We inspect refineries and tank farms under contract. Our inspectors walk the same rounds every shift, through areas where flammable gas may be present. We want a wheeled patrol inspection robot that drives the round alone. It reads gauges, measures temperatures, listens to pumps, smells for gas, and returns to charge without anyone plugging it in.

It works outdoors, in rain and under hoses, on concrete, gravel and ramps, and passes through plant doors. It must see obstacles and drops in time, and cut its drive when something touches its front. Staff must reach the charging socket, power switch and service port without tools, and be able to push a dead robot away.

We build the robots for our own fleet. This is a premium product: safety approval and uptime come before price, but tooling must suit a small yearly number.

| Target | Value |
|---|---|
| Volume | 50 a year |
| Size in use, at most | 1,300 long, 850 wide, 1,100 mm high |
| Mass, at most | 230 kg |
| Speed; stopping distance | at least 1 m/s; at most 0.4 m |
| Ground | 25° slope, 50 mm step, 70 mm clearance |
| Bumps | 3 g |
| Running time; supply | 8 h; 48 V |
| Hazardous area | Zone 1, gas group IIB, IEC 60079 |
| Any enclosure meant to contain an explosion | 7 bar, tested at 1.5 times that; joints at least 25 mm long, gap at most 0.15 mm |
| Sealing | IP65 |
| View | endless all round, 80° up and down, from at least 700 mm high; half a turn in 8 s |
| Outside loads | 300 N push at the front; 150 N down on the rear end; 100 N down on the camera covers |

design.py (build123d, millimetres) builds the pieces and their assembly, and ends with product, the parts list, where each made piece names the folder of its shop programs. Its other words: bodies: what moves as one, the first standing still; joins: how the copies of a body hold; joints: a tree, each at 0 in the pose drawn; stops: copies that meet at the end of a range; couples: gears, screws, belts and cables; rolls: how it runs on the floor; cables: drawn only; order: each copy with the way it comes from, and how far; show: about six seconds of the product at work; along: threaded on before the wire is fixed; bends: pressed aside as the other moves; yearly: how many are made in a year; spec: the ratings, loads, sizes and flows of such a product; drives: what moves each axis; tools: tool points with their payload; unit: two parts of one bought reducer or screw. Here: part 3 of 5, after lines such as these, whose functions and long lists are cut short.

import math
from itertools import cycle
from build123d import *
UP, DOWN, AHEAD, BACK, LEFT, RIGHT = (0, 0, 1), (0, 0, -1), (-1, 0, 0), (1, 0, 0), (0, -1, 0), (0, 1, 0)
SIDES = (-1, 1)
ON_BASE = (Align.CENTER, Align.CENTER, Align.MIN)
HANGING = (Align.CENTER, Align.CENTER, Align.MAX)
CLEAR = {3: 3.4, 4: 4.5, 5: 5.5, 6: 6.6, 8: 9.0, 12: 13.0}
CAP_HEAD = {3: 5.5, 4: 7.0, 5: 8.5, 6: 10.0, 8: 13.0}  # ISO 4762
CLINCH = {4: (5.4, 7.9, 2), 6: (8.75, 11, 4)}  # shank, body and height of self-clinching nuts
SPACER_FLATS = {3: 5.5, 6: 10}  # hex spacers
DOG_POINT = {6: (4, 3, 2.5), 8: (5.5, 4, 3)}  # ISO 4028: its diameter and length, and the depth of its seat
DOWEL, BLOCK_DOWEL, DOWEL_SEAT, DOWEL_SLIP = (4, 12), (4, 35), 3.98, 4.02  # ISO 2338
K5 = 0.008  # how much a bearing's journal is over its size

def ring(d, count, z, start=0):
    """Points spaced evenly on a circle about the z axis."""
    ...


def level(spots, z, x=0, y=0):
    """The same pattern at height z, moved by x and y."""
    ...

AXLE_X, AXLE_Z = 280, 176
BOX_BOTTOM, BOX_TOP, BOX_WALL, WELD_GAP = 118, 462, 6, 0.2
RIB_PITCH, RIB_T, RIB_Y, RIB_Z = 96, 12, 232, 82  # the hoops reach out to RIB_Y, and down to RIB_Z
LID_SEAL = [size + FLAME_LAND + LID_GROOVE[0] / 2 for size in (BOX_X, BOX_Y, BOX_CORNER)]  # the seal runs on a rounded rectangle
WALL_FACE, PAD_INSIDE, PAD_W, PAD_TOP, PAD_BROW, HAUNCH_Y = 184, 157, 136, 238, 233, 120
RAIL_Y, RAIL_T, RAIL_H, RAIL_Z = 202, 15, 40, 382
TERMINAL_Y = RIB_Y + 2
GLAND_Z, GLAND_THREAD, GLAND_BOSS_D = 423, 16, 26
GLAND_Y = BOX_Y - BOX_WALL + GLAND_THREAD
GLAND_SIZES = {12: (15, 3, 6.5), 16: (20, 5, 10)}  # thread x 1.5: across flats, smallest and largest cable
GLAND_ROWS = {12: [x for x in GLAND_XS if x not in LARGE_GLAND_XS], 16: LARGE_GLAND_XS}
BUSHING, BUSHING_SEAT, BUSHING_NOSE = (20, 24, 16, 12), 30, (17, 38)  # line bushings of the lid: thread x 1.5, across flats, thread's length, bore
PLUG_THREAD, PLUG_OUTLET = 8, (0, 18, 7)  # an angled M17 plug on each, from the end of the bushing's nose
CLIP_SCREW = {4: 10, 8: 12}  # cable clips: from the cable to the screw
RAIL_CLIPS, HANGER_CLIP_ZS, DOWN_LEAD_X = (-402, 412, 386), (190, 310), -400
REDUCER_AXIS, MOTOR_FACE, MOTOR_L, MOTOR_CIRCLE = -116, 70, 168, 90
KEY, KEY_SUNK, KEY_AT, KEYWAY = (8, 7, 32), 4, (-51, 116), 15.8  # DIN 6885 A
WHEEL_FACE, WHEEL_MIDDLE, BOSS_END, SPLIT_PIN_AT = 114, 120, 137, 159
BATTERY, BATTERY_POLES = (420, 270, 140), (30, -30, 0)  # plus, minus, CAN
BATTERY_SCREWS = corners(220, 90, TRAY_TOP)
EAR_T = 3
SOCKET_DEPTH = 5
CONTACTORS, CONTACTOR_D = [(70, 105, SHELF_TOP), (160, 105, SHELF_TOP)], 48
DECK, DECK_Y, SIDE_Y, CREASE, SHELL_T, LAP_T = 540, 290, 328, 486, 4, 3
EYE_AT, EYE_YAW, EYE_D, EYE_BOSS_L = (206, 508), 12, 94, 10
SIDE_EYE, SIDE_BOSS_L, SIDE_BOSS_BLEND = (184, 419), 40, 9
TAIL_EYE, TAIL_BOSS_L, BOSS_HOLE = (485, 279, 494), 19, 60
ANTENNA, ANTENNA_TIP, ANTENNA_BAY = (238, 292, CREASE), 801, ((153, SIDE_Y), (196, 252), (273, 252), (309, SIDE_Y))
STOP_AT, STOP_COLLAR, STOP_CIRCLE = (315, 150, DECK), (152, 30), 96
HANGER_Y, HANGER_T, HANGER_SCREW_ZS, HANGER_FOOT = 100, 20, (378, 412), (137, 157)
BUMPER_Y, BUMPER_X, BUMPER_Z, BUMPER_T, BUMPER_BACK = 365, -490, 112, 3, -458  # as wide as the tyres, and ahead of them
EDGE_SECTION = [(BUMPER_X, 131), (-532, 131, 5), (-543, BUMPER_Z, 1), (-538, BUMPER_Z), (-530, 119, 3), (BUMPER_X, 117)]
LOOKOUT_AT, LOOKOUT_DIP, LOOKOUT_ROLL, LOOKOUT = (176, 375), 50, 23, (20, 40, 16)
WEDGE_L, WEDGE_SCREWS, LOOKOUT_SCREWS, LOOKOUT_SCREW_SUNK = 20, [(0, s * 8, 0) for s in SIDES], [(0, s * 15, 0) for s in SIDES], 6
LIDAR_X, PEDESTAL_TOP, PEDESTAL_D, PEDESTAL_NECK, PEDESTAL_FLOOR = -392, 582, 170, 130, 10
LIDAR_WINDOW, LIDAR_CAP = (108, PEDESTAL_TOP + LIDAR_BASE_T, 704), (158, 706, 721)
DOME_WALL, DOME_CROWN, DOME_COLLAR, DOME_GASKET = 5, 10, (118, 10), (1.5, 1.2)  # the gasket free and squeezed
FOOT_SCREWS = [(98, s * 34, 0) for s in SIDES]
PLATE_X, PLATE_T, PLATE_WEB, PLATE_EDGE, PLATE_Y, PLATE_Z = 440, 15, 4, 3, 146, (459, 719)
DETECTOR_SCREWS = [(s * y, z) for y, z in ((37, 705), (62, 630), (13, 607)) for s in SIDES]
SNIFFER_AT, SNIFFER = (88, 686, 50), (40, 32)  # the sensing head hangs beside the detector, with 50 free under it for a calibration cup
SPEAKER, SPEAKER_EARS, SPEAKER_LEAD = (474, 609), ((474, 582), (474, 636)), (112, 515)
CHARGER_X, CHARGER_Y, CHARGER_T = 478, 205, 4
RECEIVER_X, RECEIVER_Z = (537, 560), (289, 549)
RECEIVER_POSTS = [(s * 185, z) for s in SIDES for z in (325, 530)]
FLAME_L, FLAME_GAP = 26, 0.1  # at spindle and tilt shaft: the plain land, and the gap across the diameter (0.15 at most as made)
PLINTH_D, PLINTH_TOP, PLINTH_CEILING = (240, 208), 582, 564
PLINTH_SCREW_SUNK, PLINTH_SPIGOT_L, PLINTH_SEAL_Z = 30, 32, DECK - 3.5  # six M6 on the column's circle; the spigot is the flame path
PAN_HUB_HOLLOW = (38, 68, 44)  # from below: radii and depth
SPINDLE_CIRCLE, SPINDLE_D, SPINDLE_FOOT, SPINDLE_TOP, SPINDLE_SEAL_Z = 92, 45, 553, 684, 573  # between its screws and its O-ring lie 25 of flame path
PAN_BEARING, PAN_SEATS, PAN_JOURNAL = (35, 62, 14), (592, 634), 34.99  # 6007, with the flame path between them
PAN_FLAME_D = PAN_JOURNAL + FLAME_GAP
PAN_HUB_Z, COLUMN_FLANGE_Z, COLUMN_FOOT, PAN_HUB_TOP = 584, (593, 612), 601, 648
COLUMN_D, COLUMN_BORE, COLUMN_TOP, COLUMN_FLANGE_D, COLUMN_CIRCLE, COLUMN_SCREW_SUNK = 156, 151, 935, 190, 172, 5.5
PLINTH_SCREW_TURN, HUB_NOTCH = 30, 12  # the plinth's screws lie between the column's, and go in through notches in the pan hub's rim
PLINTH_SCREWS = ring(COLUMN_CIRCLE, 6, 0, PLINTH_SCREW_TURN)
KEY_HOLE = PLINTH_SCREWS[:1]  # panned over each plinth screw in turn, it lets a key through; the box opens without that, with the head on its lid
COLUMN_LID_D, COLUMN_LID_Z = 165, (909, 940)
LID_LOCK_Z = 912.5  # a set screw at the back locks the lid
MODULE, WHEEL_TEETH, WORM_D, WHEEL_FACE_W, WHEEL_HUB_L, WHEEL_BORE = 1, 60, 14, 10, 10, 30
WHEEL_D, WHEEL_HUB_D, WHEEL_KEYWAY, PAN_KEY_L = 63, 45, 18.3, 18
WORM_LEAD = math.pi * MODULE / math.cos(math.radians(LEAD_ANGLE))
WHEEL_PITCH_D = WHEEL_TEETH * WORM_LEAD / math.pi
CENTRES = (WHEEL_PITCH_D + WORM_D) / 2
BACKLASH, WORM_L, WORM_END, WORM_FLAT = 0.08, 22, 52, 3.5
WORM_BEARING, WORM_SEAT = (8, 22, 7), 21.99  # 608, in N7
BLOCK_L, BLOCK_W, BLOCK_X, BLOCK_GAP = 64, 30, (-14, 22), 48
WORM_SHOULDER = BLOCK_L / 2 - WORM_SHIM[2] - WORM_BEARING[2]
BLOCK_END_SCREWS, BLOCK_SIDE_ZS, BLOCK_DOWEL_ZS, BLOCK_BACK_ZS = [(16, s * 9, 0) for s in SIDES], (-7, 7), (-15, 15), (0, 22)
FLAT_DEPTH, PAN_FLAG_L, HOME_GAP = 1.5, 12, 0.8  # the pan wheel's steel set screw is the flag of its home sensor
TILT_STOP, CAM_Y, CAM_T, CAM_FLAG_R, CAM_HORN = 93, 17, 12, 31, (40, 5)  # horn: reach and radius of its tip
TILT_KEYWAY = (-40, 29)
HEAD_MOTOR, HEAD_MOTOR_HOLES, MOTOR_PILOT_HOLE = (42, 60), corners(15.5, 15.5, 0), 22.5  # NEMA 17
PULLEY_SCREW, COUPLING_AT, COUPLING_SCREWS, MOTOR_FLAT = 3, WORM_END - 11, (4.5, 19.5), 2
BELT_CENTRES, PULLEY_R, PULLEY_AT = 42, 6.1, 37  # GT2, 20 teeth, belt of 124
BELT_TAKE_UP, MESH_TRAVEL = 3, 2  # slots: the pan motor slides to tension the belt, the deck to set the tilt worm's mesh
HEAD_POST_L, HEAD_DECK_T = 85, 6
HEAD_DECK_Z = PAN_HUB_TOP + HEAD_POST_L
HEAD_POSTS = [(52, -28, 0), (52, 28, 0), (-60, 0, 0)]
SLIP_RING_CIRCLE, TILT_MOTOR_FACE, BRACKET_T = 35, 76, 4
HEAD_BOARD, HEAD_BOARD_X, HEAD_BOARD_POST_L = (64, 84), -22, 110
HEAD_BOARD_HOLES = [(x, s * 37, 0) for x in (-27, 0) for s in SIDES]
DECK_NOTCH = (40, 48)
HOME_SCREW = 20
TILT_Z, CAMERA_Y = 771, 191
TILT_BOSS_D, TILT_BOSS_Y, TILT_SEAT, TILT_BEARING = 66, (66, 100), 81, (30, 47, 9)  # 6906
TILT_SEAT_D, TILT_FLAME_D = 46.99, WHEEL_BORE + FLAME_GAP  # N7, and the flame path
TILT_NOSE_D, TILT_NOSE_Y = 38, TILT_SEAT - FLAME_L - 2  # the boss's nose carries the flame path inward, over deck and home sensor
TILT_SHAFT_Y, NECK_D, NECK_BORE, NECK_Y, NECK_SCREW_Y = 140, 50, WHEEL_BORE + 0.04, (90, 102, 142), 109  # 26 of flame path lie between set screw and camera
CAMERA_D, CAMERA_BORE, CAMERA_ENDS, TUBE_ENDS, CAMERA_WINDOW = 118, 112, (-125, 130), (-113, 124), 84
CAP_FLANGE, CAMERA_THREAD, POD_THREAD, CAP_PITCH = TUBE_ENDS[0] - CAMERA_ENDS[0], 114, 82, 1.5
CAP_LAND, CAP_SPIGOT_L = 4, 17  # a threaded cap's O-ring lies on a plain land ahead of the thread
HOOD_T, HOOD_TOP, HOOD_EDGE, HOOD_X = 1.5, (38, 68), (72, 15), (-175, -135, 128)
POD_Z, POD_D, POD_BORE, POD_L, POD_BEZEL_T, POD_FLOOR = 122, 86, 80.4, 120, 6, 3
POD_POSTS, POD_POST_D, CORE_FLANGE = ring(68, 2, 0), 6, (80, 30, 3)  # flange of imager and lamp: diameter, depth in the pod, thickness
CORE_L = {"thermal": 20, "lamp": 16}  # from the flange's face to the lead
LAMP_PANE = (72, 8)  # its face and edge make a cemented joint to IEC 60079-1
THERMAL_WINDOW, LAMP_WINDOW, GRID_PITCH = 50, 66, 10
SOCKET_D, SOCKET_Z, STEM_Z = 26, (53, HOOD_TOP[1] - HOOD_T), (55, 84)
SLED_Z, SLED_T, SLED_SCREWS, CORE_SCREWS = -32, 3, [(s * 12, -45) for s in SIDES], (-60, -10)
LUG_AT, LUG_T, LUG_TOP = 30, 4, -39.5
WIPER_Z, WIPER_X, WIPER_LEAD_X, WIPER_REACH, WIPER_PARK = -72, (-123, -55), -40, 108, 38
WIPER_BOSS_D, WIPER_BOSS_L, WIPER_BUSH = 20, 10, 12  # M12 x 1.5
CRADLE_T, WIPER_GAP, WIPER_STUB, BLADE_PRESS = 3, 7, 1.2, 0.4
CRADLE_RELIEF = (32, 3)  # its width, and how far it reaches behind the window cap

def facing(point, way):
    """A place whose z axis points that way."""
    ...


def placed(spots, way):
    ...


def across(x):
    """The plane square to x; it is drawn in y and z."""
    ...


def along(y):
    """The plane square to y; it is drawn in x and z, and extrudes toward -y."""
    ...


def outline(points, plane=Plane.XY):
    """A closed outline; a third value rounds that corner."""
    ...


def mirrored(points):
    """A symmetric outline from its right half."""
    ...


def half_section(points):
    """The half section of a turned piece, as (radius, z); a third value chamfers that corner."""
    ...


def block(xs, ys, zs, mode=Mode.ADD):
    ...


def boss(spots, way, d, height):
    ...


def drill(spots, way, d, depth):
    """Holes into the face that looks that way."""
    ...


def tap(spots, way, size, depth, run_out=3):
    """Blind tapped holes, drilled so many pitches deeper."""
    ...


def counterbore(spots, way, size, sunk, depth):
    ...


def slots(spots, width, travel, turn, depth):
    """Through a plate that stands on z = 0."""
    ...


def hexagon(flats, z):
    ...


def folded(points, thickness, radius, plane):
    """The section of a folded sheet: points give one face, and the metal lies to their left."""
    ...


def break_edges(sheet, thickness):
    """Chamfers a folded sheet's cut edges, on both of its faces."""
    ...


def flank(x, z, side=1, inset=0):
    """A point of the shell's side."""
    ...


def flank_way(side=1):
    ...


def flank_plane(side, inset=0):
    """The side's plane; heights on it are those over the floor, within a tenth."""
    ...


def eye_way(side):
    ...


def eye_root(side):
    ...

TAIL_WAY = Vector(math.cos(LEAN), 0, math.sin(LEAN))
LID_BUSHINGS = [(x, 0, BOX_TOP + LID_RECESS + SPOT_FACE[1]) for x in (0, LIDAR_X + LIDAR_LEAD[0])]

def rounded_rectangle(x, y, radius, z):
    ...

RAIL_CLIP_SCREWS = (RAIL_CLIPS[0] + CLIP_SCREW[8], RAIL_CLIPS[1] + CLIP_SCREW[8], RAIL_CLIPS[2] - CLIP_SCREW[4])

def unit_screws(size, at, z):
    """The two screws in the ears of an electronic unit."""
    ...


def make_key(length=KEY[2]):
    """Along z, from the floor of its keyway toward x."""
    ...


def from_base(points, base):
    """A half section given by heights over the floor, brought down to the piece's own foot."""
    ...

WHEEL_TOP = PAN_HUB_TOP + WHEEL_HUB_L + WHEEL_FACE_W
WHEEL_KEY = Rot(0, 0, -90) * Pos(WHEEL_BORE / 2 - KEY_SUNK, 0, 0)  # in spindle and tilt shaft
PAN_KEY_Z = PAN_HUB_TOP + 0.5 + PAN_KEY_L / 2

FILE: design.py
def make_spindle():
    """Screwed up into the plinth. The bearings slide on it, and its nut sets their preload."""
    base, land, seat, r = SPINDLE_FOOT, SPINDLE_D / 2 - 0.025, PAN_JOURNAL / 2, WHEEL_BORE / 2
    groove = [(land, SPINDLE_SEAL_Z - 1.5), (land - 1.5, SPINDLE_SEAL_Z - 1.5), (land - 1.5, SPINDLE_SEAL_Z + 1.5), (land, SPINDLE_SEAL_Z + 1.5)]
    with BuildPart() as spindle:
        revolve(from_base([(8, base, 0.8), (SPINDLE_CIRCLE / 2 + 8, base, 0.5), (SPINDLE_CIRCLE / 2 + 8, PLINTH_CEILING, 0.5), (land, PLINTH_CEILING), *groove, (land, PAN_SEATS[0] - 1, 0.8), (20.5, PAN_SEATS[0] - 1),
                           (20.5, PAN_SEATS[0]), (seat, PAN_SEATS[0]), (seat, PAN_HUB_TOP - 1, 0.6), (r, PAN_HUB_TOP - 1), (r, WHEEL_TOP - 1), (r - 1.2, WHEEL_TOP - 1), (r - 1.2, WHEEL_TOP + 2),
                           (r, WHEEL_TOP + 2), (r, WHEEL_TOP + 11, 1), (12.5, WHEEL_TOP + 11), (12.5, SPINDLE_TOP, 0.5), (8, SPINDLE_TOP, 0.5)], base), Axis.Z)  # M30 x 1.5
        drill(ring(SPINDLE_CIRCLE, 4, 0, 45), DOWN, CLEAR[6], PLINTH_CEILING - base)
        block((-r - 1, -r + FLAT_DEPTH), (-r, r), (PAN_HUB_TOP + 1 - base, PAN_HUB_TOP + 9 - base), Mode.SUBTRACT)
        add(Pos(0, 0, PAN_KEY_Z - base) * WHEEL_KEY * make_key(PAN_KEY_L), mode=Mode.SUBTRACT)
    return spindle.part


PAN_BLOCK_SCREWS, PAN_BLOCK_DOWELS = ([(x, CENTRES + BLOCK_END_SCREWS[0][0], 0) for x in xs] for xs in (BLOCK_SIDE_ZS, BLOCK_DOWEL_ZS))
PAN_HOME_R, TILT_HOME_Y = WHEEL_BORE / 2 - FLAT_DEPTH + PAN_FLAG_L + HOME_GAP, CAM_Y + CAM_T + HOME_GAP


def make_pan_hub():
    bore, spigot, top = PAN_BEARING[1] / 2 - 0.005, COLUMN_BORE / 2 - 0.05, PAN_HUB_TOP - PAN_HUB_Z
    low, high, lead = PAN_SEATS[0] + PAN_BEARING[2], PAN_SEATS[1], 0.4
    relief = (high - low - FLAME_L) / 2 - lead  # clears the bearings' inner rings
    with BuildPart() as hub:
        revolve(from_base([(bore, PAN_HUB_Z, 0.8), (COLUMN_LID_D / 2, PAN_HUB_Z, 0.5), (COLUMN_LID_D / 2, COLUMN_FLANGE_Z[0]), (91.8, COLUMN_FLANGE_Z[0]), (91.8, COLUMN_FOOT, 0.5), (spigot, COLUMN_FOOT),
                           (spigot, COLUMN_FOOT + 3), (spigot - 2.3, COLUMN_FOOT + 3), (spigot - 2.3, COLUMN_FOOT + 7), (spigot, COLUMN_FOOT + 7), (spigot, COLUMN_FOOT + 33), (spigot - 3, PAN_HUB_TOP),
                           (bore, PAN_HUB_TOP, 0.5), (bore, high), (bore - 3, high), (bore - 3, high - relief), (PAN_FLAME_D / 2, high - relief, lead), (PAN_FLAME_D / 2, low + relief, lead),
                           (bore - 3, low + relief), (bore - 3, low), (bore, low)], PAN_HUB_Z), Axis.Z)
        drill(ring(COLUMN_CIRCLE, 6, COLUMN_FOOT - PAN_HUB_Z), UP, 5, COLUMN_FOOT - COLUMN_FLANGE_Z[0])
        with BuildSketch():
            with PolarLocations((COLUMN_CIRCLE + HUB_NOTCH) / 2, len(PLINTH_SCREWS), PLINTH_SCREW_TURN):
                SlotCenterToCenter(HUB_NOTCH, HUB_NOTCH)
        extrude(amount=COLUMN_FOOT - PAN_HUB_Z, mode=Mode.SUBTRACT)
        inner, outer, depth = PAN_HUB_HOLLOW
        revolve(half_section([(inner, 0), (outer, 0), (outer, depth), (inner, depth)]), Axis.Z, mode=Mode.SUBTRACT)
        tap(level(HEAD_POSTS, top), UP, 6, 10)
        drill(level(PAN_BLOCK_DOWELS, top), UP, DOWEL_SEAT, DOWEL[1] / 2 + 1)
        tap(level(PAN_BLOCK_SCREWS, top), UP, 4, 12)
        tap([(0, -PAN_HOME_R - HOME_SCREW, top)], UP, 3, 8)
    return hub.part


def make_column_flange():
    low, high = COLUMN_FLANGE_Z
    with BuildPart() as flange:
        revolve(from_base([(92, low, 0.5), (COLUMN_FLANGE_D / 2, low, 0.5), (COLUMN_FLANGE_D / 2, high, 0.5), (COLUMN_D / 2 + 0.1, high), (COLUMN_D / 2 + 0.1, COLUMN_FOOT, 0.5), (92, COLUMN_FOOT)], low), Axis.Z)
        counterbore(ring(COLUMN_CIRCLE, 6, high - low), UP, 5, COLUMN_SCREW_SUNK, high - COLUMN_FOOT)
        drill(level(KEY_HOLE, high - low), UP, CLEAR[6], high - COLUMN_FOOT)
    return flange.part


LID_THREAD = (COLUMN_LID_Z[0] + 11, COLUMN_TOP - 4)  # M156 x 2


def make_column():
    r, bore = COLUMN_D / 2, COLUMN_BORE / 2
    with BuildPart() as column:
        revolve(from_base([(bore, COLUMN_FOOT, 1), (r, COLUMN_FOOT, 0.4), (r, LID_THREAD[0] - 4), (r - 1.5, LID_THREAD[0] - 4), (r - 1.5, LID_THREAD[0]), (r, LID_THREAD[0]), (r, COLUMN_TOP, 1.3),
                           (bore - 0.5, COLUMN_TOP, 0.4), (bore - 0.5, COLUMN_FOOT + 42), (bore, COLUMN_FOOT + 40)], COLUMN_FOOT), Axis.Z)
        drill([(0, r, TILT_Z - COLUMN_FOOT)], RIGHT, TILT_BOSS_D + WELD_GAP, COLUMN_D)
    return column.part


def make_column_lid():
    low, high = COLUMN_LID_Z
    r = COLUMN_D / 2
    with BuildPart() as lid:
        revolve(from_base([(r + 0.1, low, 0.8), (COLUMN_LID_D / 2, low, 0.5), (COLUMN_LID_D / 2, high, 0.8), (0, high), (0, COLUMN_TOP), (r + 0.3, COLUMN_TOP),
                           (r + 0.3, LID_THREAD[1]), (r, LID_THREAD[1]), (r, LID_THREAD[0] + 0.4), (r + 0.1, LID_THREAD[0] + 0.3)], low), Axis.Z)
        drill([(COLUMN_LID_D / 2, 0, LID_LOCK_Z - low)], BACK, 3, 6)
    return lid.part


# ---------------------------------------------------------------- worm drives

def make_worm():
    """Single start, right hand; its lead angle of 4 degrees locks it. The thread is hardened, and packed with synthetic worm gear grease."""
    tip, root, half = WORM_D / 2 + MODULE, WORM_D / 2 - 1.25 * MODULE, WORM_L / 2
    shoulder, seat, journal = WORM_SHOULDER, (WORM_BEARING[0] + K5) / 2, WORM_BEARING[0] / 2 - 0.01
    flank = math.tan(math.radians(20))
    gap = lambda r: WORM_LEAD / 4 + (r - WORM_D / 2) * flank
    with BuildPart() as turn:
        with BuildLine():
            Helix(WORM_LEAD, WORM_LEAD, WORM_D / 2)
        sweep(outline([(root, -gap(root)), (tip + 0.3, -gap(tip + 0.3)), (tip + 0.3, gap(tip + 0.3)), (root, gap(root))], Plane.XZ), is_frenet=True)
    with BuildPart() as worm:
        revolve(half_section([(0, -BLOCK_L / 2), (seat, -BLOCK_L / 2, 0.4), (seat, -shoulder), (5.4, -shoulder), (5.4, -half), (tip, -half, 1), (tip, half, 1), (5.4, half), (5.4, shoulder),
                              (seat, shoulder), (seat, BLOCK_L / 2), (journal, BLOCK_L / 2 + 0.5), (journal, WORM_END, 0.4), (0, WORM_END)]), Axis.Z)
        for k in range(-5, 4):
            add(turn.part.moved(Pos(0, 0, (k + 0.5) * WORM_LEAD)), mode=Mode.SUBTRACT)
        block((WORM_FLAT, 5), (-4, 4), (PULLEY_AT, WORM_END), Mode.SUBTRACT)
    return worm.part


def flank_angle(r, z, side):
    """Where the flank that the worm generates lies on the wheel, at radius r and height z."""
    slope, rise, near, far = math.tan(math.radians(20)), WORM_LEAD / math.tau, 3, 9.5
    for _ in range(30):
        u = (near + far) / 2  # from the worm's axis toward the wheel's
        rho = math.hypot(u, z)
        rack = side * (WORM_LEAD / 4 - BACKLASH / 2 + (rho - WORM_D / 2) * slope) + rise * math.atan2(z, u)
        contact = (WORM_D / 2 - u) / (side * slope * u / rho - rise * z / rho ** 2)
        near, far = (u, far) if math.hypot(CENTRES - u, contact) > r else (near, u)
    return math.atan2(contact, CENTRES - u) - 2 * (contact - rack) / WHEEL_PITCH_D


def tooth_outline(z):
    """The teeth at that height, with one on the x axis; tips and roots follow the worm round."""
    root, tip = (min(CENTRES - math.sqrt((WORM_D / 2 + reach * MODULE) ** 2 - z ** 2), WHEEL_D / 2) for reach in (1.25, -1))
    flanks = [[(r, flank_angle(r, z, s)) for r in (root, (root + tip) / 2, tip)] for s in SIDES]
    at = lambda k, r, a: (r * math.cos(a + k * math.tau / WHEEL_TEETH), r * math.sin(a + k * math.tau / WHEEL_TEETH))
    with BuildSketch(Plane.XY.offset(z)) as sketch:
        with BuildLine():
            for k in range(WHEEL_TEETH):
                for points in flanks:
                    ThreePointArc(*[at(k, *p) for p in points])
                Line(at(k, *flanks[0][2]), at(k, *flanks[1][2]))
                Line(at(k, *flanks[1][0]), at(k + 1, *flanks[0][0]))
        make_face()
    return sketch.sketch


def make_worm_wheel():
    """Throated, so it meets the worm along lines: 230 MPa at the rated torque, 325 at the peak."""
    half = WHEEL_FACE_W / 2
    with BuildPart() as wheel:
        loft([tooth_outline(k * half / 2) for k in range(-2, 3)], ruled=True)
        boss([(0, 0, -half)], DOWN, WHEEL_HUB_D, WHEEL_HUB_L)
        revolve(half_section([(0, half), (WHEEL_BORE / 2 + 0.51, half), (WHEEL_BORE / 2 + 0.01, half - 0.5), (WHEEL_BORE / 2 + 0.01, -half - WHEEL_HUB_L + 0.5), (WHEEL_BORE / 2 + 0.51, -half - WHEEL_HUB_L),
                              (0, -half - WHEEL_HUB_L)]), Axis.Z, mode=Mode.SUBTRACT)
        block((-WHEEL_KEYWAY, 0), (-KEY[0] / 2, KEY[0] / 2), (-half - WHEEL_HUB_L, half), Mode.SUBTRACT)
        drill([(0, WHEEL_HUB_D / 2, -half - WHEEL_HUB_L / 2)], RIGHT, 6, 9)
    return wheel.part


def make_tilt_cam():
    """Its lobe covers the home sensor over one half of the range, so the way home is always known; its horns stop on the deck."""
    reach, tip = CAM_HORN
    horn = TILT_STOP + math.degrees(math.acos((TILT_Z - HEAD_DECK_Z - HEAD_DECK_T - tip) / reach))  # from straight down
    with BuildPart() as cam:
        with BuildSketch():
            Circle(CAM_FLAG_R)
            Polygon((0, 0), *[ring(200, 1, 0, -90 - turn)[0][:2] for turn in (horn, horn / 2, 0)], align=None, mode=Mode.INTERSECT)
            Circle(WHEEL_HUB_D / 2)
            with PolarLocations(reach / 2, 2, -90 - horn, 2 * horn, endpoint=True):
                SlotCenterToCenter(reach, 2 * tip)
            Circle(WHEEL_BORE / 2 + 0.1, mode=Mode.SUBTRACT)
            Rectangle(WHEEL_KEYWAY, KEY[0] + 0.2, align=(Align.MAX, Align.CENTER), mode=Mode.SUBTRACT)
        extrude(amount=CAM_T)
        drill([(0, WHEEL_HUB_D / 2, CAM_T / 2)], RIGHT, 6, 9)
    return cam.part


def make_worm_block():
    front, back = BLOCK_X
    with BuildPart() as part:
        extrude(outline([(front, -BLOCK_L / 2), (back, -BLOCK_L / 2), (back, BLOCK_L / 2), (front, BLOCK_L / 2), (front, BLOCK_GAP / 2), (12, BLOCK_GAP / 2, 4.5), (12, -BLOCK_GAP / 2, 4.5), (front, -BLOCK_GAP / 2)],
                        along(BLOCK_W / 2)), BLOCK_W, dir=LEFT)
        drill([(0, 0, BLOCK_L / 2)], UP, WORM_SEAT, BLOCK_L)
        for s in SIDES:
            tap(level(BLOCK_END_SCREWS, s * BLOCK_L / 2), (0, 0, s), 4, 10)
        drill([(BLOCK_END_SCREWS[0][0], BLOCK_W / 2, z) for z in BLOCK_SIDE_ZS], RIGHT, CLEAR[4], BLOCK_W)
        drill([(BLOCK_END_SCREWS[0][0], BLOCK_W / 2, z) for z in BLOCK_DOWEL_ZS], RIGHT, DOWEL_SLIP, BLOCK_W)
        drill([(back, 0, z) for z in BLOCK_BACK_ZS], BACK, 4, back - 11)
    return part.part


def make_worm_cap():
    with BuildPart() as cap:
        extrude(outline([(BLOCK_X[0], -BLOCK_W / 2, 3), (BLOCK_X[1], -BLOCK_W / 2, 3), (BLOCK_X[1], BLOCK_W / 2, 3), (BLOCK_X[0], BLOCK_W / 2, 3)]), 3)
        drill([(0, 0, 3)], UP, 18, 3)
        drill(level(BLOCK_END_SCREWS, 3), UP, CLEAR[4], 3)
    return cap.part


def make_pan_motor_plate():
    with BuildPart() as plate:
        extrude(outline([(BLOCK_X[0], BLOCK_W / 2, 2), (BLOCK_X[1], BLOCK_W / 2, 2), (BLOCK_X[1], -BELT_CENTRES - 24, 3), (-22, -BELT_CENTRES - 24, 3), (-22, -BELT_CENTRES + 24, 3), (BLOCK_X[0], -BELT_CENTRES + 32, 3)]), 4)
        drill([(0, 0, 4)], UP, 18, 4)
        drill(level(BLOCK_END_SCREWS, 4), UP, CLEAR[4], 4)
        slots([(0, -BELT_CENTRES)], MOTOR_PILOT_HOLE, BELT_TAKE_UP, 90, 4)
        slots(level(HEAD_MOTOR_HOLES, 0, 0, -BELT_CENTRES), CLEAR[3], BELT_TAKE_UP, 90, 4)
    return plate.part


def make_tilt_motor_bracket():
    """From the corner of its angle; the motor stands under the leg along x."""
    t, axis = BRACKET_T, BLOCK_X[1] + BRACKET_T
    with BuildPart() as bracket:
        extrude(outline([(0, 0), (50, 0), (50, t), (t, t), (t, 85), (0, 85)], along(21)), 42, dir=LEFT)
        drill([(axis, 0, t)], UP, MOTOR_PILOT_HOLE, t)
        drill(level(HEAD_MOTOR_HOLES, t, axis), UP, CLEAR[3], t)
        key_holes = [COUPLING_AT + z for z in COUPLING_SCREWS]
        drill([(0, 0, TILT_MOTOR_FACE - z) for z in (*BLOCK_BACK_ZS, *key_holes)], AHEAD, CLEAR[4], t)
    return bracket.part


def make_head_deck():
    t = HEAD_DECK_T
    with BuildPart() as deck:
        with BuildSketch():
            Circle(70)
            Rectangle(140, 124, mode=Mode.INTERSECT)
        extrude(amount=t)
        slots(HEAD_POSTS, CLEAR[6], MESH_TRAVEL, 0, t)
        drill(level(BLOCK_END_SCREWS, t, CENTRES), UP, CLEAR[4], t)
        drill([(CENTRES, 0, t)], UP, 18, t)
        drill([(DECK_NOTCH[0], s * DECK_NOTCH[1], t) for s in SIDES], UP, 24, t)  # cable ways
        drill(ring(SLIP_RING_CIRCLE, 3, t, 60) + level(HEAD_BOARD_HOLES, t, HEAD_BOARD_X) + [(0, TILT_HOME_Y + HOME_SCREW, t)], UP, 3, t)
    return deck.part


def make_head_stator():
    side, length = HEAD_MOTOR
    with BuildPart() as stator:
        Box(side, side, length, align=HANGING)
        chamfer(stator.edges().filter_by(Axis.Z), 3)
        boss([(0, 0, 0)], UP, 22, 2)
        drill([(0, 0, 2)], UP, 5.05, length - 6)
        drill([(0, 0, -7.95)], UP, 26, 30.1)
        drill(HEAD_MOTOR_HOLES, UP, 3, 6)
    return stator.part


def make_head_rotor():
    with BuildPart() as rotor:
        revolve(outline([(0, 22), (2.5, 22), (2.5, -8), (12.5, -8), (12.5, -38), (2.5, -38), (2.5, -50), (0, -50)], Plane.XZ), Axis.Z)
        block((MOTOR_FLAT, 3), (-3, 3), (5, 22), Mode.SUBTRACT)
    return rotor.part


def make_pulley(bore):
    """GT2, 20 teeth, with a set screw on the shaft's flat."""
    with BuildPart() as pulley:
        revolve(outline([(bore / 2, 0), (8, 0), (8, 6.5), (PULLEY_R, 6.5), (PULLEY_R, 13.5), (8, 13.5), (8, 15), (bore / 2, 15)], Plane.XZ), Axis.Z)
        drill([(8, 0, PULLEY_SCREW)], BACK, 3, 8)
    return pulley.part


def make_belt():
    with BuildPart() as belt:
        with BuildSketch():
            SlotCenterToCenter(BELT_CENTRES, 2 * PULLEY_R + 2.4, rotation=90)
            SlotCenterToCenter(BELT_CENTRES, 2 * PULLEY_R, rotation=90, mode=Mode.SUBTRACT)
        extrude(amount=6)
    return belt.part


def make_coupling():
    """Bores 8 and 5, with set screws on the shafts' flats."""
    with BuildPart() as coupling:
        revolve(outline([(4, 0), (9.5, 0), (9.5, 24), (2.5, 24), (2.5, 11), (4, 11)], Plane.XZ), Axis.Z)
        drill([(9.5, 0, z) for z in COUPLING_SCREWS], BACK, 3, 9.5)
    return coupling.part


def make_slip_ring_body():
    with BuildPart() as body:
        revolve(outline([(0, 0), (22, 0), (22, -3), (11, -3), (11, -43), (6.05, -43), (6.05, -8), (0, -8)], Plane.XZ), Axis.Z)
        drill(ring(SLIP_RING_CIRCLE, 3, 0, 60), UP, CLEAR[3], 3)
    return body.part


def make_slip_ring_rotor():
    with BuildPart() as rotor:
        revolve(outline([(0, -8.1), (6, -8.1), (6, -62), (0, -62)], Plane.XZ), Axis.Z)
    return rotor.part


def make_home_sensor():
    with BuildPart() as sensor:
        block((-4, 4), (0, 26), (0, 8))
        drill([(0, HOME_SCREW, 8)], UP, CLEAR[3], 8)
    return sensor.part


# ---------------------------------------------------------------- tilt axis and cameras

def make_tilt_boss():
    inner, outer = TILT_BOSS_Y
    bore, r = TILT_SEAT_D / 2, TILT_BOSS_D / 2
    with BuildPart() as part:
        revolve(half_section([(TILT_FLAME_D / 2, TILT_NOSE_Y, 0.5), (TILT_NOSE_D / 2, TILT_NOSE_Y, 1), (TILT_NOSE_D / 2, inner), (r, inner, 0.8), (r, outer, 1), (bore, outer, 0.5),
                              (bore, TILT_SEAT), (20.5, TILT_SEAT), (20.5, TILT_SEAT - 1), (TILT_FLAME_D / 2, TILT_SEAT - 1, 0.5)]), Axis.Z)
    return part.part


TILT_BORE, CABLE_WINDOW, CABLE_WINDOW_D = 18, 44, 16  # the windows lie inboard of the flame paths
CABLE_LOOP_Y = 52  # the cables lean out to here, and swing outside the head board's posts
DOG_SEATS = {6: ((WHEEL_FACE_W + WHEEL_HUB_L) / 2, CAM_Y + CAM_T / 2), 8: (-NECK_SCREW_Y, NECK_SCREW_Y)}  # they locate wheel and cam, and the necks


def make_tilt_shaft():
    """Along -y. The key is laid in the keyway's free half, and slid into wheel and cam."""
    r, end = WHEEL_BORE / 2, TILT_SHAFT_Y
    with BuildPart() as shaft:
        revolve(half_section([(TILT_BORE / 2, -end, 0.8), (r, -end, 0.8), (r, end, 0.8), (TILT_BORE / 2, end, 0.8)]), Axis.Z)
        add(Pos(0, 0, -sum(TILT_KEYWAY) / 2) * WHEEL_KEY * make_key(TILT_KEYWAY[1] - TILT_KEYWAY[0]), mode=Mode.SUBTRACT)
        for size, ys in DOG_SEATS.items():
            drill([(-r, 0, -y) for y in ys], AHEAD, DOG_POINT[size][0], DOG_POINT[size][2])
        drill([(-r, 0, s * CABLE_WINDOW) for s in SIDES], AHEAD, CABLE_WINDOW_D, r)
    return shaft.part


def make_neck():
    nose, shoulder, end = NECK_Y
    bore = NECK_BORE / 2
    with BuildPart() as neck:
        revolve(half_section([(bore, nose, 0.5), (17.5, nose, 0.6), (17.5, shoulder), (NECK_D / 2, shoulder, 0.8), (NECK_D / 2, end, 0.5), (bore, end, 0.5)]), Axis.Z)
        drill([(-NECK_D / 2, 0, NECK_SCREW_Y)], AHEAD, 8, 12)
    return neck.part


# The camera's pieces lie along z, which points to the rear; y is up, and x is to the right.

def cap_socket(thread, mouth):
    """From inside to the mouth: a relief, the thread, and the land for the O-ring."""
    r, end, inward = thread / 2, CAP_SPIGOT_L + 1, -math.copysign(1, mouth)
    steps = [(r + 0.3, end + 4), (r + 0.3, end), (r, end), (r, CAP_LAND + 0.4), (r + 0.1, CAP_LAND + 0.3), (r + 0.1, 0, 0.6)]
    return [(p[0], mouth + inward * p[1], *p[2:]) for p in steps]


def camera_tube(side):
    front, rear = (cap_socket(CAMERA_THREAD, end) for end in TUBE_ENDS)
    r, bore = CAMERA_D / 2, CAMERA_BORE / 2
    with BuildPart() as tube:
        revolve(half_section([*((r, end, 0.3) for end in TUBE_ENDS), *rear[::-1], (bore, rear[0][1]), (bore, front[0][1]), *front]), Axis.Z)
        drill([(-side * r, 0, 0)], (-side, 0, 0), NECK_D + WELD_GAP, 20)
        drill([(0, r, 0)], RIGHT, SOCKET_D + WELD_GAP, 10)
        if side > 0:
            drill([(0, -r, WIPER_LEAD_X)], LEFT, WIPER_BOSS_D + WELD_GAP, 8)
    return tube.part


def make_camera_tube_left():
    return camera_tube(-1)


def make_camera_tube_right():
    return camera_tube(1)


def window_cap(d, thread, window, pane, flange, lip):
    """A threaded cap whose pane is cemented in from behind."""
    r, end, seat = thread / 2, flange + CAP_SPIGOT_L, lip + 8.5
    with BuildPart() as cap:
        revolve(half_section([(window / 2, 0, 0.6), (d / 2, 0, 0.8), (d / 2, flange, 0.3), (r - 1.5, flange), (r - 1.5, flange + 3), (r, flange + 3), (r, end, 1.1),
                              (r - 4, end, 0.5), (r - 4, seat), (pane / 2 + 0.2, seat, 0.4), (pane / 2 + 0.2, lip), (window / 2, lip)]), Axis.Z)
    return cap.part


def make_window_cap():
    with BuildPart() as cap:
        add(window_cap(CAMERA_D, CAMERA_THREAD, CAMERA_WINDOW, 96, CAP_FLANGE, 4))
        for s in SIDES:  # for a hook spanner
            drill([(0, s * CAMERA_D / 2, CAP_FLANGE / 2)], (0, s, 0), 4, 3)
    return cap.part


def make_lamp_bezel():
    return window_cap(POD_D, POD_THREAD, LAMP_WINDOW, LAMP_PANE[0], POD_BEZEL_T, 3)


def make_thermal_bezel():
    with BuildPart() as bezel:
        add(window_cap(POD_D, POD_THREAD, THERMAL_WINDOW, 58, POD_BEZEL_T, 1.5))
        drill(ring(74, 2, 0), DOWN, 4, 3)  # for a pin spanner
    return bezel.part


def make_grid():
    with BuildPart() as grid:
        with BuildSketch():
            Circle(THERMAL_WINDOW / 2 + 0.5)
            with GridLocations(GRID_PITCH, 1, 4, 1):
                Rectangle(1.2, 60, mode=Mode.SUBTRACT)
            with GridLocations(1, GRID_PITCH, 1, 4):
                Rectangle(60, 1.2, mode=Mode.SUBTRACT)
        meshes = [f for f in grid.pending_faces if f.area > 12]
    with BuildPart() as grid:
        Cylinder(29, 1, align=ON_BASE)
        extrude(meshes, 1, mode=Mode.SUBTRACT)
    return grid.part


def make_rear_cap():
    flange, r = CAMERA_ENDS[1] - TUBE_ENDS[1], CAMERA_THREAD / 2
    with BuildPart() as cap:
        revolve(half_section([(0, 0), (r - 5, 0), (r - 5, -CAP_SPIGOT_L, 0.5), (r, -CAP_SPIGOT_L, 1.1), (r, -3), (r - 1.5, -3), (r - 1.5, 0), (CAMERA_D / 2, 0, 0.3),
                              (CAMERA_D / 2, flange, 1), (0, flange)]), Axis.Z)
        drill(ring(90, 2, flange), UP, 4, 2)  # for a pin spanner
    return cap.part

def make_sled_lug():
    """Welded into the tube, just behind the neck."""
    with BuildPart() as lug:
        Cylinder(CAMERA_BORE / 2 - WELD_GAP / 2, LUG_T, align=ON_BASE)
        block((-30, 30), (-CAMERA_D, LUG_TOP), (0, LUG_T), Mode.INTERSECT)
        drill(level(SLED_SCREWS, LUG_T), UP, 4, LUG_T)
    return lug.part


def make_sled():
    rear = LUG_AT + LUG_T + SLED_T
    with BuildPart() as sled:
        extrude(folded([(SLED_Z, -80), (SLED_Z, rear), (-51, rear)], SLED_T, SLED_T, across(-20)), 40, dir=BACK)
        drill(level(SLED_SCREWS, rear), UP, CLEAR[4], SLED_T)
        drill([(0, SLED_Z, z) for z in CORE_SCREWS], RIGHT, CLEAR[4], SLED_T)
    return sled.part


def hood(side, brushed):
    (top_w, top), (edge_w, edge), (tip, corner, rear) = HOOD_TOP, HOOD_EDGE, HOOD_X
    with BuildPart() as part:
        extrude(folded([(edge_w, edge), (top_w, top), (-top_w, top), (-edge_w, edge)], HOOD_T, 2, Plane.XY.offset(tip)), rear - tip, dir=UP)
        length = math.hypot(edge_w - top_w, top - edge)
        for s in SIDES:
            down = Vector(s * (edge_w - top_w), edge - top).normalized()
            flank = Plane(origin=(s * top_w, top, 0), x_dir=down, z_dir=down.cross(Vector(UP)))
            extrude(outline([(6, tip), (length, corner), (length + 1, tip)], flank), 2, both=True, mode=Mode.SUBTRACT)
            if s == -side:  # clears the neck
                extrude(outline([(length + 1, -30), (10, -30, 3), (10, 30, 3), (length + 1, 30)], flank), 2, both=True, mode=Mode.SUBTRACT)
        if brushed:
            break_edges(part.part, HOOD_T)
        drill([(0, top, 0)], RIGHT, 20.5, HOOD_T)
    return part.part


def make_hood_left(brushed=True):
    return hood(-1, brushed)


def make_hood_right(brushed=True):
    return hood(1, brushed)


def make_stem_socket():
    low, high = SOCKET_Z
    with BuildPart() as socket:
        revolve(half_section([(10, low, 0.4), (SOCKET_D / 2, low, 0.5), (SOCKET_D / 2, CAMERA_D / 2), (16, CAMERA_D / 2), (16, high, 0.5), (10, high, 0.4)]), Axis.Z)  # M20 x 1.5
    return socket.part


def make_stem():
    low, high = STEM_Z
    with BuildPart() as stem:
        revolve(half_section([(5, low, 0.5), (10, low, 1), (10, high - 8), (8.8, high - 8), (8.8, high - 5), (10, high - 5), (10, high, 0.5), (5, high, 0.5)]), Axis.Z)  # M20 x 1.5
    return stem.part


POD_FRONT = -POD_L / 2 + POD_BEZEL_T


def make_pod():
    r, bore, rear = POD_D / 2, POD_BORE / 2, POD_L / 2
    with BuildPart() as pod:
        revolve(half_section([(r, POD_FRONT, 0.3), (r, rear, 1), (0, rear), (0, rear - POD_FLOOR), (bore, rear - POD_FLOOR), (bore, POD_FRONT + CAP_SPIGOT_L + 5),
                              *cap_socket(POD_THREAD, POD_FRONT)]), Axis.Z)
        drill([(0, -r, 0)], LEFT, 20.1, 10)
    return pod.part


def make_pod_post():
    """Two are stud-welded to the pod's floor in a jig. They keep imager and lamp level, and still while the bezel is screwed in."""
    with BuildPart() as post:
        Cylinder(POD_POST_D / 2, POD_L - POD_FLOOR - sum(CORE_FLANGE[1:]), align=ON_BASE)
        tap([(0, 0, 0)], DOWN, 3, 7)
    return post.part


def make_wiper_boss():
    with BuildPart() as part:
        Cylinder(WIPER_BOSS_D / 2, WIPER_BOSS_L, align=HANGING)
        drill([(0, 0, 0)], UP, WIPER_BUSH, WIPER_BOSS_L)
    return part.part


WIPER_SCREWS = [(s * 20, -CAMERA_D / 2 - CRADLE_T, sum(WIPER_X) / 2) for s in SIDES]


def make_wiper_cradle():
    """Its web is cut away under the window cap, which turns 2 clear of it."""
    top, half, end = -CAMERA_D / 2, CRADLE_RELIEF[0] / 2, TUBE_ENDS[0] + CRADLE_RELIEF[1]
    with BuildPart() as cradle:
        extrude(folded([(36, top - 27), (30, top), (-30, top), (-36, top - 27)], CRADLE_T, CRADLE_T, Plane.XY.offset(WIPER_X[0])), WIPER_X[1] - WIPER_X[0], dir=UP)
        fillet(cradle.edges().group_by(Axis.Z)[-1].sort_by(Axis.Y)[:2], 9)
        extrude(outline(mirrored([(half, WIPER_X[0]), (half, end, 3)]), along(top)), CRADLE_T, dir=LEFT, mode=Mode.SUBTRACT)
        drill(WIPER_SCREWS, LEFT, 3, CRADLE_T)
    return cradle.part


def make_wiper_arm():
    """Along x from its pivot, where a screw clamps it to the shaft's shoulder; the blade is bonded to its flange."""
    with BuildPart() as arm:
        extrude(folded([(11, -24), (11, 0), (-11, 0)], 1.5, 1.5, across(-8)), WIPER_REACH + 8, dir=BACK)
        with BuildSketch():
            Circle(3.1)
            with Locations((0, 3.6)):
                Rectangle(8, 2, mode=Mode.SUBTRACT)
        extrude(amount=-1.5, mode=Mode.SUBTRACT)
    return arm.part


# ---------------------------------------------------------------- standard parts and bought units

def shank(size, length):
    return [(size / 2, 0), (size / 2, -length + 0.1 * size), (0.4 * size, -length), (0, -length)]


def make_screw(standard, size, length):
    """ISO 4762 cap, ISO 7380 button, ISO 10642 countersunk, ISO 4026 set screw, or ISO 4028 with a dog point."""
    heads = {"ISO4762": [(0, size), (0.45 * CAP_HEAD[size], size), (CAP_HEAD[size] / 2, 0.9 * size), (CAP_HEAD[size] / 2, 0)],
             "ISO7380": [(0, 0.55 * size), (0.4 * size, 0.55 * size), (0.72 * size, 0.36 * size), (0.875 * size, 0.1 * size), (0.875 * size, 0)],
             "ISO10642": [(0, 0), (1.12 * size, 0)], "ISO4026": [(0, 0)], "ISO4028": [(0, 0)]}
    body = shank(size, length)
    if standard == "ISO10642":
        body[0] = (size / 2, -0.62 * size)
    if standard == "ISO4028":
        d, point, _ = DOG_POINT[size]
        body = [(size / 2, 0), (size / 2, point - length), (d / 2, point - length), *shank(d, length)[1:]]
    with BuildPart() as screw:
        revolve(outline(heads[standard] + body, Plane.XZ), Axis.Z)
        flats = {"ISO4762": 0.8, "ISO4026": 0.5, "ISO4028": 0.5}.get(standard, 0.62) * size
        extrude(hexagon(flats, heads[standard][0][1]), 0.45 * size, dir=DOWN, mode=Mode.SUBTRACT)
    return screw.part


def make_turned(points):
    with BuildPart() as part:
        revolve(outline(points, Plane.XZ), Axis.Z)
    return part.part


def make_eased(points):
    """A turned shape with its edges broken."""
    with BuildPart() as part:
        revolve(half_section([(*p, 0.3) if p[0] else p for p in points]), Axis.Z)
    return part.part


def make_ring(bore, d, width, z=0):
    return make_turned([(bore / 2, z), (d / 2, z), (d / 2, z + width), (bore / 2, z + width)])


def make_disc(d, height):
    return make_eased([(0, 0), (d / 2, 0), (d / 2, height), (0, height)])


def make_bearing(size):
    """The inner and the outer ring of a ball bearing."""
    bore, d, width = size
    race = bore + 0.32 * (d - bore)
    return make_eased([(bore / 2, 0), (race / 2, 0), (race / 2, width), (bore / 2, width)]), make_eased([(race / 2 + 0.03, 0), (d / 2, 0), (d / 2, width), (race / 2 + 0.03, width)])


def make_lip_seal(bore, d, width):
    r, rim = bore / 2, d / 2
    return make_turned([(rim, 0, 0.6), (rim, width, 0.6), (r + 1, width), (r, 0.4 * width), (r, 0.2 * width), (r + 1.5, 0.2 * width), (r + 2.2, width - 1.5), (rim - 1.5, width - 1.5), (rim - 1.5, 0)])


def make_o_ring(bore, cord):
    with BuildPart() as seal:
        Torus((bore + cord) / 2, cord / 2)
    return seal.part


def make_lid_seal():
    with BuildPart() as seal:
        with BuildSketch(along(0)):
            with Locations((LID_SEAL[0], 0)):
                Circle(1.5)
        sweep(path=rounded_rectangle(*LID_SEAL, 0).wire())
    return seal.part


def make_nut(size, flats, height):
    with BuildPart() as nut:
        extrude(hexagon(flats, 0), height)
        revolve(half_section([(size / 2, 0), (0.6 * flats, 0, 0.1 * flats), (0.6 * flats, height, 0.1 * flats), (size / 2, height)] if height > 0.25 * flats else
                             [(size / 2, 0), (flats, 0), (flats, height), (size / 2, height)]), Axis.Z, mode=Mode.INTERSECT)
    return nut.part


def make_lock_nut(size, d, height):
    """A shaft nut of the KM sizes; its friction ring is left out"""
    with BuildPart() as nut:
        revolve(outline([(size / 2, 0), (d / 2 - 4, 0), (d / 2, 2), (d / 2, height), (size / 2, height)], Plane.XZ), Axis.Z)
        with PolarLocations(d / 2, 4):
            Box(5, 6, 2 * height, mode=Mode.SUBTRACT)
    return nut.part


def make_clinch_nut(size):
    shank_d, d, height = CLINCH[size]
    return make_turned([(size / 2, -0.9), (shank_d / 2, -0.9), (shank_d / 2, 0), (d / 2, 0), (d / 2, height), (size / 2, height)])


def make_hex_spacer(size, length):
    """Male below, female above."""
    with BuildPart() as post:
        extrude(hexagon(SPACER_FLATS[size], 0), length)
        boss([(0, 0, 0)], DOWN, size, size + 2)
        drill([(0, 0, length)], UP, size, min(3 * size, length - 2))
    return post.part


def make_gland(size):
    """Flameproof, with an O-ring under its hexagon."""
    flats, _, largest = GLAND_SIZES[size]
    with BuildPart() as gland:
        boss([(0, 0, 0)], DOWN, size, GLAND_THREAD)
        extrude(hexagon(flats, 0), 5)
        boss([(0, 0, 0)], UP, size, 24)
        extrude(hexagon(flats, 13), 9)
        drill([(0, 0, 24)], UP, largest, 24 + GLAND_THREAD)  # its seal is drawn open
    return gland.part


def make_bushing(size, flats, length, bore, nose=None):
    """Flameproof, with its cores cast in; the resin is left out"""
    with BuildPart() as bushing:
        extrude(hexagon(flats, 0), -4)
        boss([(0, 0, 0)], UP, size, length)
        if nose:  # a keyed socket
            boss([(0, 0, 0)], UP, *nose)
        drill([(0, 0, -4)], DOWN, bore, 50)
    return bushing.part


def make_line_plug():
    """Its crimped contacts are clipped in after the lead is threaded; its ring nut draws it onto the bushing's nose."""
    x, y, z = PLUG_OUTLET
    with BuildPart() as plug:
        revolve(outline([(BUSHING_NOSE[0] / 2, -PLUG_THREAD), (10.5, -PLUG_THREAD), (10.5, 1.5), (8.5, 1.5), (8.5, z + 6, 1), (0, z + 6), (0, 0), (BUSHING_NOSE[0] / 2, 0)], Plane.XZ), Axis.Z)
        boss([(x, 0, z)], RIGHT, 9, y)
    return plug.part


def make_clip(d):
    """From its screw; the cable runs along y."""
    reach = CLIP_SCREW[d]
    with BuildPart() as clip:
        block((-4.5, reach), (-5, 5), (0, 1))
        boss([(reach, -5, d / 2 + 1.1)], RIGHT, d + 2, 10)
        drill([(reach, -5, d / 2 + 1.1)], LEFT, d, 10)
        drill([(0, 0, 1)], UP, CLEAR[4], 1)
    return clip.part


def make_knob():
    return make_turned([(0, 10), (7, 10), (7.5, 9.5), (7.5, 5), (4.5, 5), (4.5, 0), *shank(5, 12)])


def make_ultrasonic():
    return make_turned([(0, 1.6), (15, 1.6), (18, 2.6), (19, 2.6), (19, 0), (15, 0), (15, -46), (6, -46), (6, -54), (0, -54)])


def make_antenna_foot():
    """A rubber-sheathed spring: the rod gives way before the shell does."""
    with BuildPart() as foot:
        revolve(outline([(0, -16), (8, -16), (8, 0), (33, 0), (33, 13, 4), (19, 35, 4), (18, 47, 2), (10, 47), (10, 35), (0, 35)], Plane.XZ), Axis.Z)
        with PolarLocations(33, 6, 5):
            with Locations((0, 0, 8)):
                Box(12, 3, 30, align=ON_BASE, mode=Mode.SUBTRACT)
    return foot.part


def make_antenna_rod():
    tip = ANTENNA_TIP - CREASE
    return make_turned([(0, 35), (10, 35), (10, 54), (8.5, 54), (8.5, 58), (11, 58), (11, 82), (10.5, 82.5), (11, 83), (11, tip, 1.5), (0, tip)])


def make_deck_unit(points):
    """A round unit that is screwed from below by three M4."""
    with BuildPart() as unit:
        revolve(outline(points, Plane.XZ), Axis.Z)
        drill(ring(STOP_CIRCLE, 3, 0), DOWN, 4, 11)
    return unit.part


def unit_sockets(size):
    x, y, z, count = size
    return [((k - (count - 1) / 2) * (x - 8) / count, s * (y / 2 - 9), z - SOCKET_DEPTH) for s in (1, -1) for k in range(count)]


def make_unit(size):
    """An electronic unit: a case with two ears, and two rows of keyed sockets on top."""
    x, y, z, count = size
    with BuildPart() as unit:
        Box(x, y, z, align=ON_BASE)
        chamfer(unit.edges().filter_by(Axis.Z), 2)
        Box(x + 24, min(y - 6, 30), EAR_T, align=ON_BASE)
        drill(unit_screws(size, (0, 0), EAR_T), UP, CLEAR[4], EAR_T)
        if y > 60:  # fins
            with Locations((0, 0, z - 6)):
                with GridLocations(8, 1, int(x // 8) - 1, 1):
                    Box(4, y - 44, 6, align=ON_BASE, mode=Mode.SUBTRACT)
        w = min((x - 8) / count / 2 - 1.5, 7)
        for place in unit_sockets(size):
            extrude(outline([(-w, -5), (w, -5), (w, 3), (w - 2, 5), (-w, 5)], Plane(origin=place)), SOCKET_DEPTH, dir=UP, mode=Mode.SUBTRACT)
    return unit.part


def make_contactor():
    with BuildPart() as contactor:
        Cylinder(CONTACTOR_D / 2, 44, align=ON_BASE)
        Box(CONTACTOR_D + 24, 16, EAR_T, align=ON_BASE)
        boss([(s * 12, 0, 44) for s in SIDES], UP, 8, 8)
        drill(unit_screws((CONTACTOR_D,), (0, 0), EAR_T), UP, CLEAR[4], EAR_T)
    return contactor.part


def make_battery():
    x, y, z = BATTERY
    with BuildPart() as battery:
        Box(x, y, z, align=ON_BASE)
        fillet(battery.edges().filter_by(Axis.Z), 8)
        Box(x + 40, 210, 4, align=ON_BASE)
        boss([(x / 2, y, z - 25) for y in BATTERY_POLES], BACK, 22, 14)
        drill(level(BATTERY_SCREWS, 4), UP, CLEAR[6], 4)
    return battery.part


def make_terminal_box():
    with BuildPart() as box:
        extrude(outline(mirrored([(78, -92, 8), (78, 18, 8)])), 58)
        Box(2 * RIB_PITCH + 16, 24, 4, align=ON_BASE)
        drill([(s * RIB_PITCH, 0, 4) for s in SIDES], UP, CLEAR[5], 4)
        boss([(0, -55, 58)], UP, 44, 22)  # socket
        drill([(0, -55, 80)], UP, 30, 18)
        boss([(s * 50, -15, 58) for s in SIDES], UP, 30, 14)  # power switch and service port
        boss([(0, -5, 58)], UP, 22, 14)  # key switch: it breaks both stop channels, and lifts the brakes
    return box.part


def make_drop_sensor():
    with BuildPart() as sensor:
        block((-14, 14), (-62, 90), (0, 26))
        block((-26, 26), (-7, 7), (0, 3))
        drill([(s * 20, 0, 3) for s in SIDES], UP, CLEAR[4], 3)
        drill([(0, -62, 13)], LEFT, 18, 2)
    return sensor.part


def make_lookout():
    depth = LOOKOUT[2]
    with BuildPart() as sensor:
        Box(*LOOKOUT, align=ON_BASE)
        fillet(sensor.edges().filter_by(Axis.Z), 2)
        drill(level(LOOKOUT_SCREWS, depth), UP, 6.5, LOOKOUT_SCREW_SUNK)
        drill(level(LOOKOUT_SCREWS, depth), UP, CLEAR[3], depth)
        drill([(0, 0, depth)], UP, 12, 1)
    return sensor.part


def make_safety_edge():
    """It leads the nose by 42 and switches within 5. The speed is held to 0.3 m/s within 1 m of an obstacle, and to 0.05 m/s within 0.3 m, from which the robot stops in 3."""
    with BuildPart() as edge:
        extrude(outline(EDGE_SECTION), BUMPER_Y, both=True)  # its chambers are left out
    return edge.part


def make_lidar():
    with BuildPart() as lidar:
        revolve(outline([(0, 0), (48, 0), (48, 14), (43, 16), (43, 70), (45, 70), (45, 84, 4), (0, 84)], Plane.XZ), Axis.Z)
        drill(ring(60, 3, 0, 60), DOWN, 4, 10)
    return lidar.part


def make_lidar_window():
    """Crown and collar bear 35 MPa in the water test."""
    (d, low, high), (collar, thickness) = LIDAR_WINDOW, DOME_COLLAR
    bore, top = d / 2 - DOME_WALL, high - low
    return make_turned([(bore, 0), (collar / 2, 0), (collar / 2, thickness), (d / 2, thickness, 1), (d / 2, top, 3), (0, top), (0, top - DOME_CROWN), (bore, top - DOME_CROWN, 4)])


def make_gas_detector():
    with BuildPart() as detector:
        extrude(outline(mirrored([(22, 598, 5), (72, 622, 8), (62, 715, 5)])), 8)
        extrude(outline(mirrored([(56, 640, 3), (56, 737, 3)]), Plane.XY.offset(8)), 86)
        boss([(y, 716, 0) for y, z in DETECTOR_SCREWS[:2]], UP, 18, 8)  # lugs
        boss([(-56, 712, 35)], AHEAD, 30, 8)
        y, z, x = SNIFFER_AT
        block((56, y + 13), (z, z + 20), (x - 13, x + 13))  # elbow
        boss([SNIFFER_AT], LEFT, *SNIFFER)
        drill(level(DETECTOR_SCREWS, 0), DOWN, 5, 8)
    return detector.part


def make_beacon():
    with BuildPart() as beacon:
        revolve(outline([(0, 0), (27, 0, 4), *((27 - (k == 0), z + k) for z in (9, 17) for k in (-1, 0, 1)), (27, 56), (0, 56)], Plane.XZ), Axis.Z)
        boss([(0, 0, 44)], RIGHT, 24, 34)
    return beacon.part


def make_speaker():
    with BuildPart() as speaker:
        Cylinder(17, 20, align=ON_BASE)
        with BuildSketch():
            SlotOverall(64, 20, rotation=90)
        extrude(amount=2)
        drill([(0, z - SPEAKER[1], 2) for x, z in SPEAKER_EARS], UP, CLEAR[3], 2)
    return speaker.part


def make_receiver():
    depth = RECEIVER_X[1] - RECEIVER_X[0]
    with BuildPart() as receiver:
        extrude(outline(mirrored([(CHARGER_Y, RECEIVER_Z[0], 8), (CHARGER_Y, RECEIVER_Z[1], 8)])), depth)
        counterbore(level(RECEIVER_POSTS, depth), UP, 6, 15, depth)
    return receiver.part


def make_camera_core():
    with BuildPart() as core:
        block((-26, 26), (SLED_Z, 28), (-85, 10))
        boss([(0, 0, -85)], DOWN, 52, 20)
        drill([(0, 0, -105)], DOWN, 42, 3)
        drill([(0, SLED_Z, z) for z in CORE_SCREWS], LEFT, 4, 8)
    return core.part


def pod_core(front, length):
    """Imager or lamp, from the face of its flange."""
    d, _, t = CORE_FLANGE
    with BuildPart() as core:
        revolve(outline([*front, (d / 2, 0), (d / 2, t), (0, t)], Plane.XZ), Axis.Z)
        Box(40, 40, length, align=ON_BASE)
        drill(level(POD_POSTS, t), UP, CLEAR[3], t)
    return core.part


def make_thermal_core():
    return pod_core([(0, -15), (22, -15), (22, 0)], CORE_L["thermal"])


def make_lamp():
    return pod_core([(0, -2), (8, -2), (28, -18), (29, -18), (29, 0)], CORE_L["lamp"])


def make_wiper_motor():
    top = -CAMERA_D / 2 - CRADLE_T
    with BuildPart() as motor:
        block((-13, 13), (top - 20, top), (WIPER_X[0], WIPER_X[1] - 6))
        block((-24, 24), (top - 3, top), (sum(WIPER_X) / 2 - 6, sum(WIPER_X) / 2 + 6))
        drill(WIPER_SCREWS, RIGHT, CLEAR[3], 3)
        drill([(0, WIPER_Z, WIPER_X[0])], DOWN, 8.05, 20)
    return motor.part


def make_wiper_shaft():
    """From the arm's seat; the end has a flat and an M3 hole, and is shorter than the arm is thick."""
    with BuildPart() as shaft:
        revolve(outline([(0, -WIPER_STUB), (2.97, -WIPER_STUB), (2.97, 0), (4, 0), (4, 28), (0, 28)], Plane.XZ), Axis.Z)
        block((-4, 4), (2.47, 4), (-2, 0), Mode.SUBTRACT)
        drill([(0, 0, -WIPER_STUB)], DOWN, 3, 9)
    return shaft.part


def make_wiper_blade():
    """Its tall lip lies over on the glass, and so presses with about 2.5 N whatever the fit."""
    lip = WIPER_GAP + BLADE_PRESS
    with BuildPart() as blade:
        extrude(outline([(-4, 0), (2, 0), (2, 1.2), (-0.5, 2), (-0.5, lip), (-1.5, lip), (-1.5, 2), (-4, 1.2)], across(34)), WIPER_REACH - 34, dir=BACK)
    return blade.part


# ---------------------------------------------------------------- places

def each(frames, spots, way=UP):
    """The same pattern of places in each frame."""
    return [frame * place for frame in frames for place in placed(spots, way)]


def seat(origin, x_dir, z_dir):
    return Plane(origin=origin, x_dir=x_dir, z_dir=z_dir).location


WHEELS = {"front left": (-1, -1), "front right": (-1, 1), "rear left": (1, -1), "rear right": (1, 1)}
AXLES = [seat((a * AXLE_X, s * WALL_FACE, AXLE_Z), (-a, 0, 0), (0, s, 0)) for a, s in WHEELS.values()]
MOTORS = [axle * seat((MOTOR_FACE, 0, REDUCER_AXIS), UP, BACK) for axle in AXLES]
MOUNTS = [seat(axle.position, (-s, 0, 0), (0, s, 0)) for axle, (a, s) in zip(AXLES, WHEELS.values())]
RIMS = [seat(axle.position, AHEAD, (0, s, 0)) * Pos(0, 0, WHEEL_MIDDLE) for axle, (a, s) in zip(AXLES, WHEELS.values())]
FLANKS = [Rot(0, 0, 180), Rot(0, 0, 0)]  # left, right
HATCHES = [flank_plane(s, SHELL_T).location for s in SIDES]
TERMINALS = [turn * Rot(0, 0, 180) * Pos(0, 0, RAIL_Z) * along(-TERMINAL_Y).location for turn in FLANKS]
BOSSES = ([facing(eye_root(s), eye_way(s)) for s in SIDES] + [facing(flank(*SIDE_EYE, s), flank_way(s)) for s in SIDES]
          + [facing((TAIL_EYE[0], s * TAIL_EYE[1], TAIL_EYE[2]), TAIL_WAY) for s in SIDES])
EYES = [place * Pos(0, 0, (EYE_BOSS_L, SIDE_BOSS_L, TAIL_BOSS_L)[k // 2]) for k, place in enumerate(BOSSES)]
NUT_BLOCK = Pos(LIDAR_X + FOOT_SCREWS[0][0], 0, DECK - SHELL_T)
ANTENNAS = [Pos(ANTENNA[0], s * ANTENNA[1], CREASE) for s in SIDES]
GLANDS = {size: [facing((x, s * GLAND_Y, GLAND_Z), (0, s, 0)) for s in SIDES for x in xs] for size, xs in GLAND_ROWS.items()}
RAILS = [Pos(0, s * (RAIL_Y + RAIL_T / 2), RAIL_Z) for s in SIDES]
RAIL_TOP = RAIL_Z + RAIL_H / 2
CLIPS = {8: [seat((x, s * (RAIL_Y + RAIL_T / 2), RAIL_TOP), AHEAD, UP) for s in SIDES for x in RAIL_CLIP_SCREWS[:2]],
         4: [seat((RAIL_CLIP_SCREWS[2], s * (RAIL_Y + RAIL_T / 2), RAIL_TOP), BACK, UP) for s in SIDES]
         + [seat((DOWN_LEAD_X - CLIP_SCREW[4], s * (HANGER_Y + HANGER_T / 2), z), BACK, (0, s, 0)) for s in SIDES for z in HANGER_CLIP_ZS]
         + [seat((PLATE_X + PLATE_T, s * (SPEAKER_LEAD[0] + CLIP_SCREW[4]), SPEAKER_LEAD[1]), (0, -s, 0), BACK) for s in SIDES]}
LINE_PLUGS = [Pos(at) * Pos(0, 0, BUSHING_NOSE[1]) for at in LID_BUSHINGS]
PLINTH_SEATS = placed(level(PLINTH_SCREWS, PLINTH_TOP - PLINTH_SCREW_SUNK), UP)
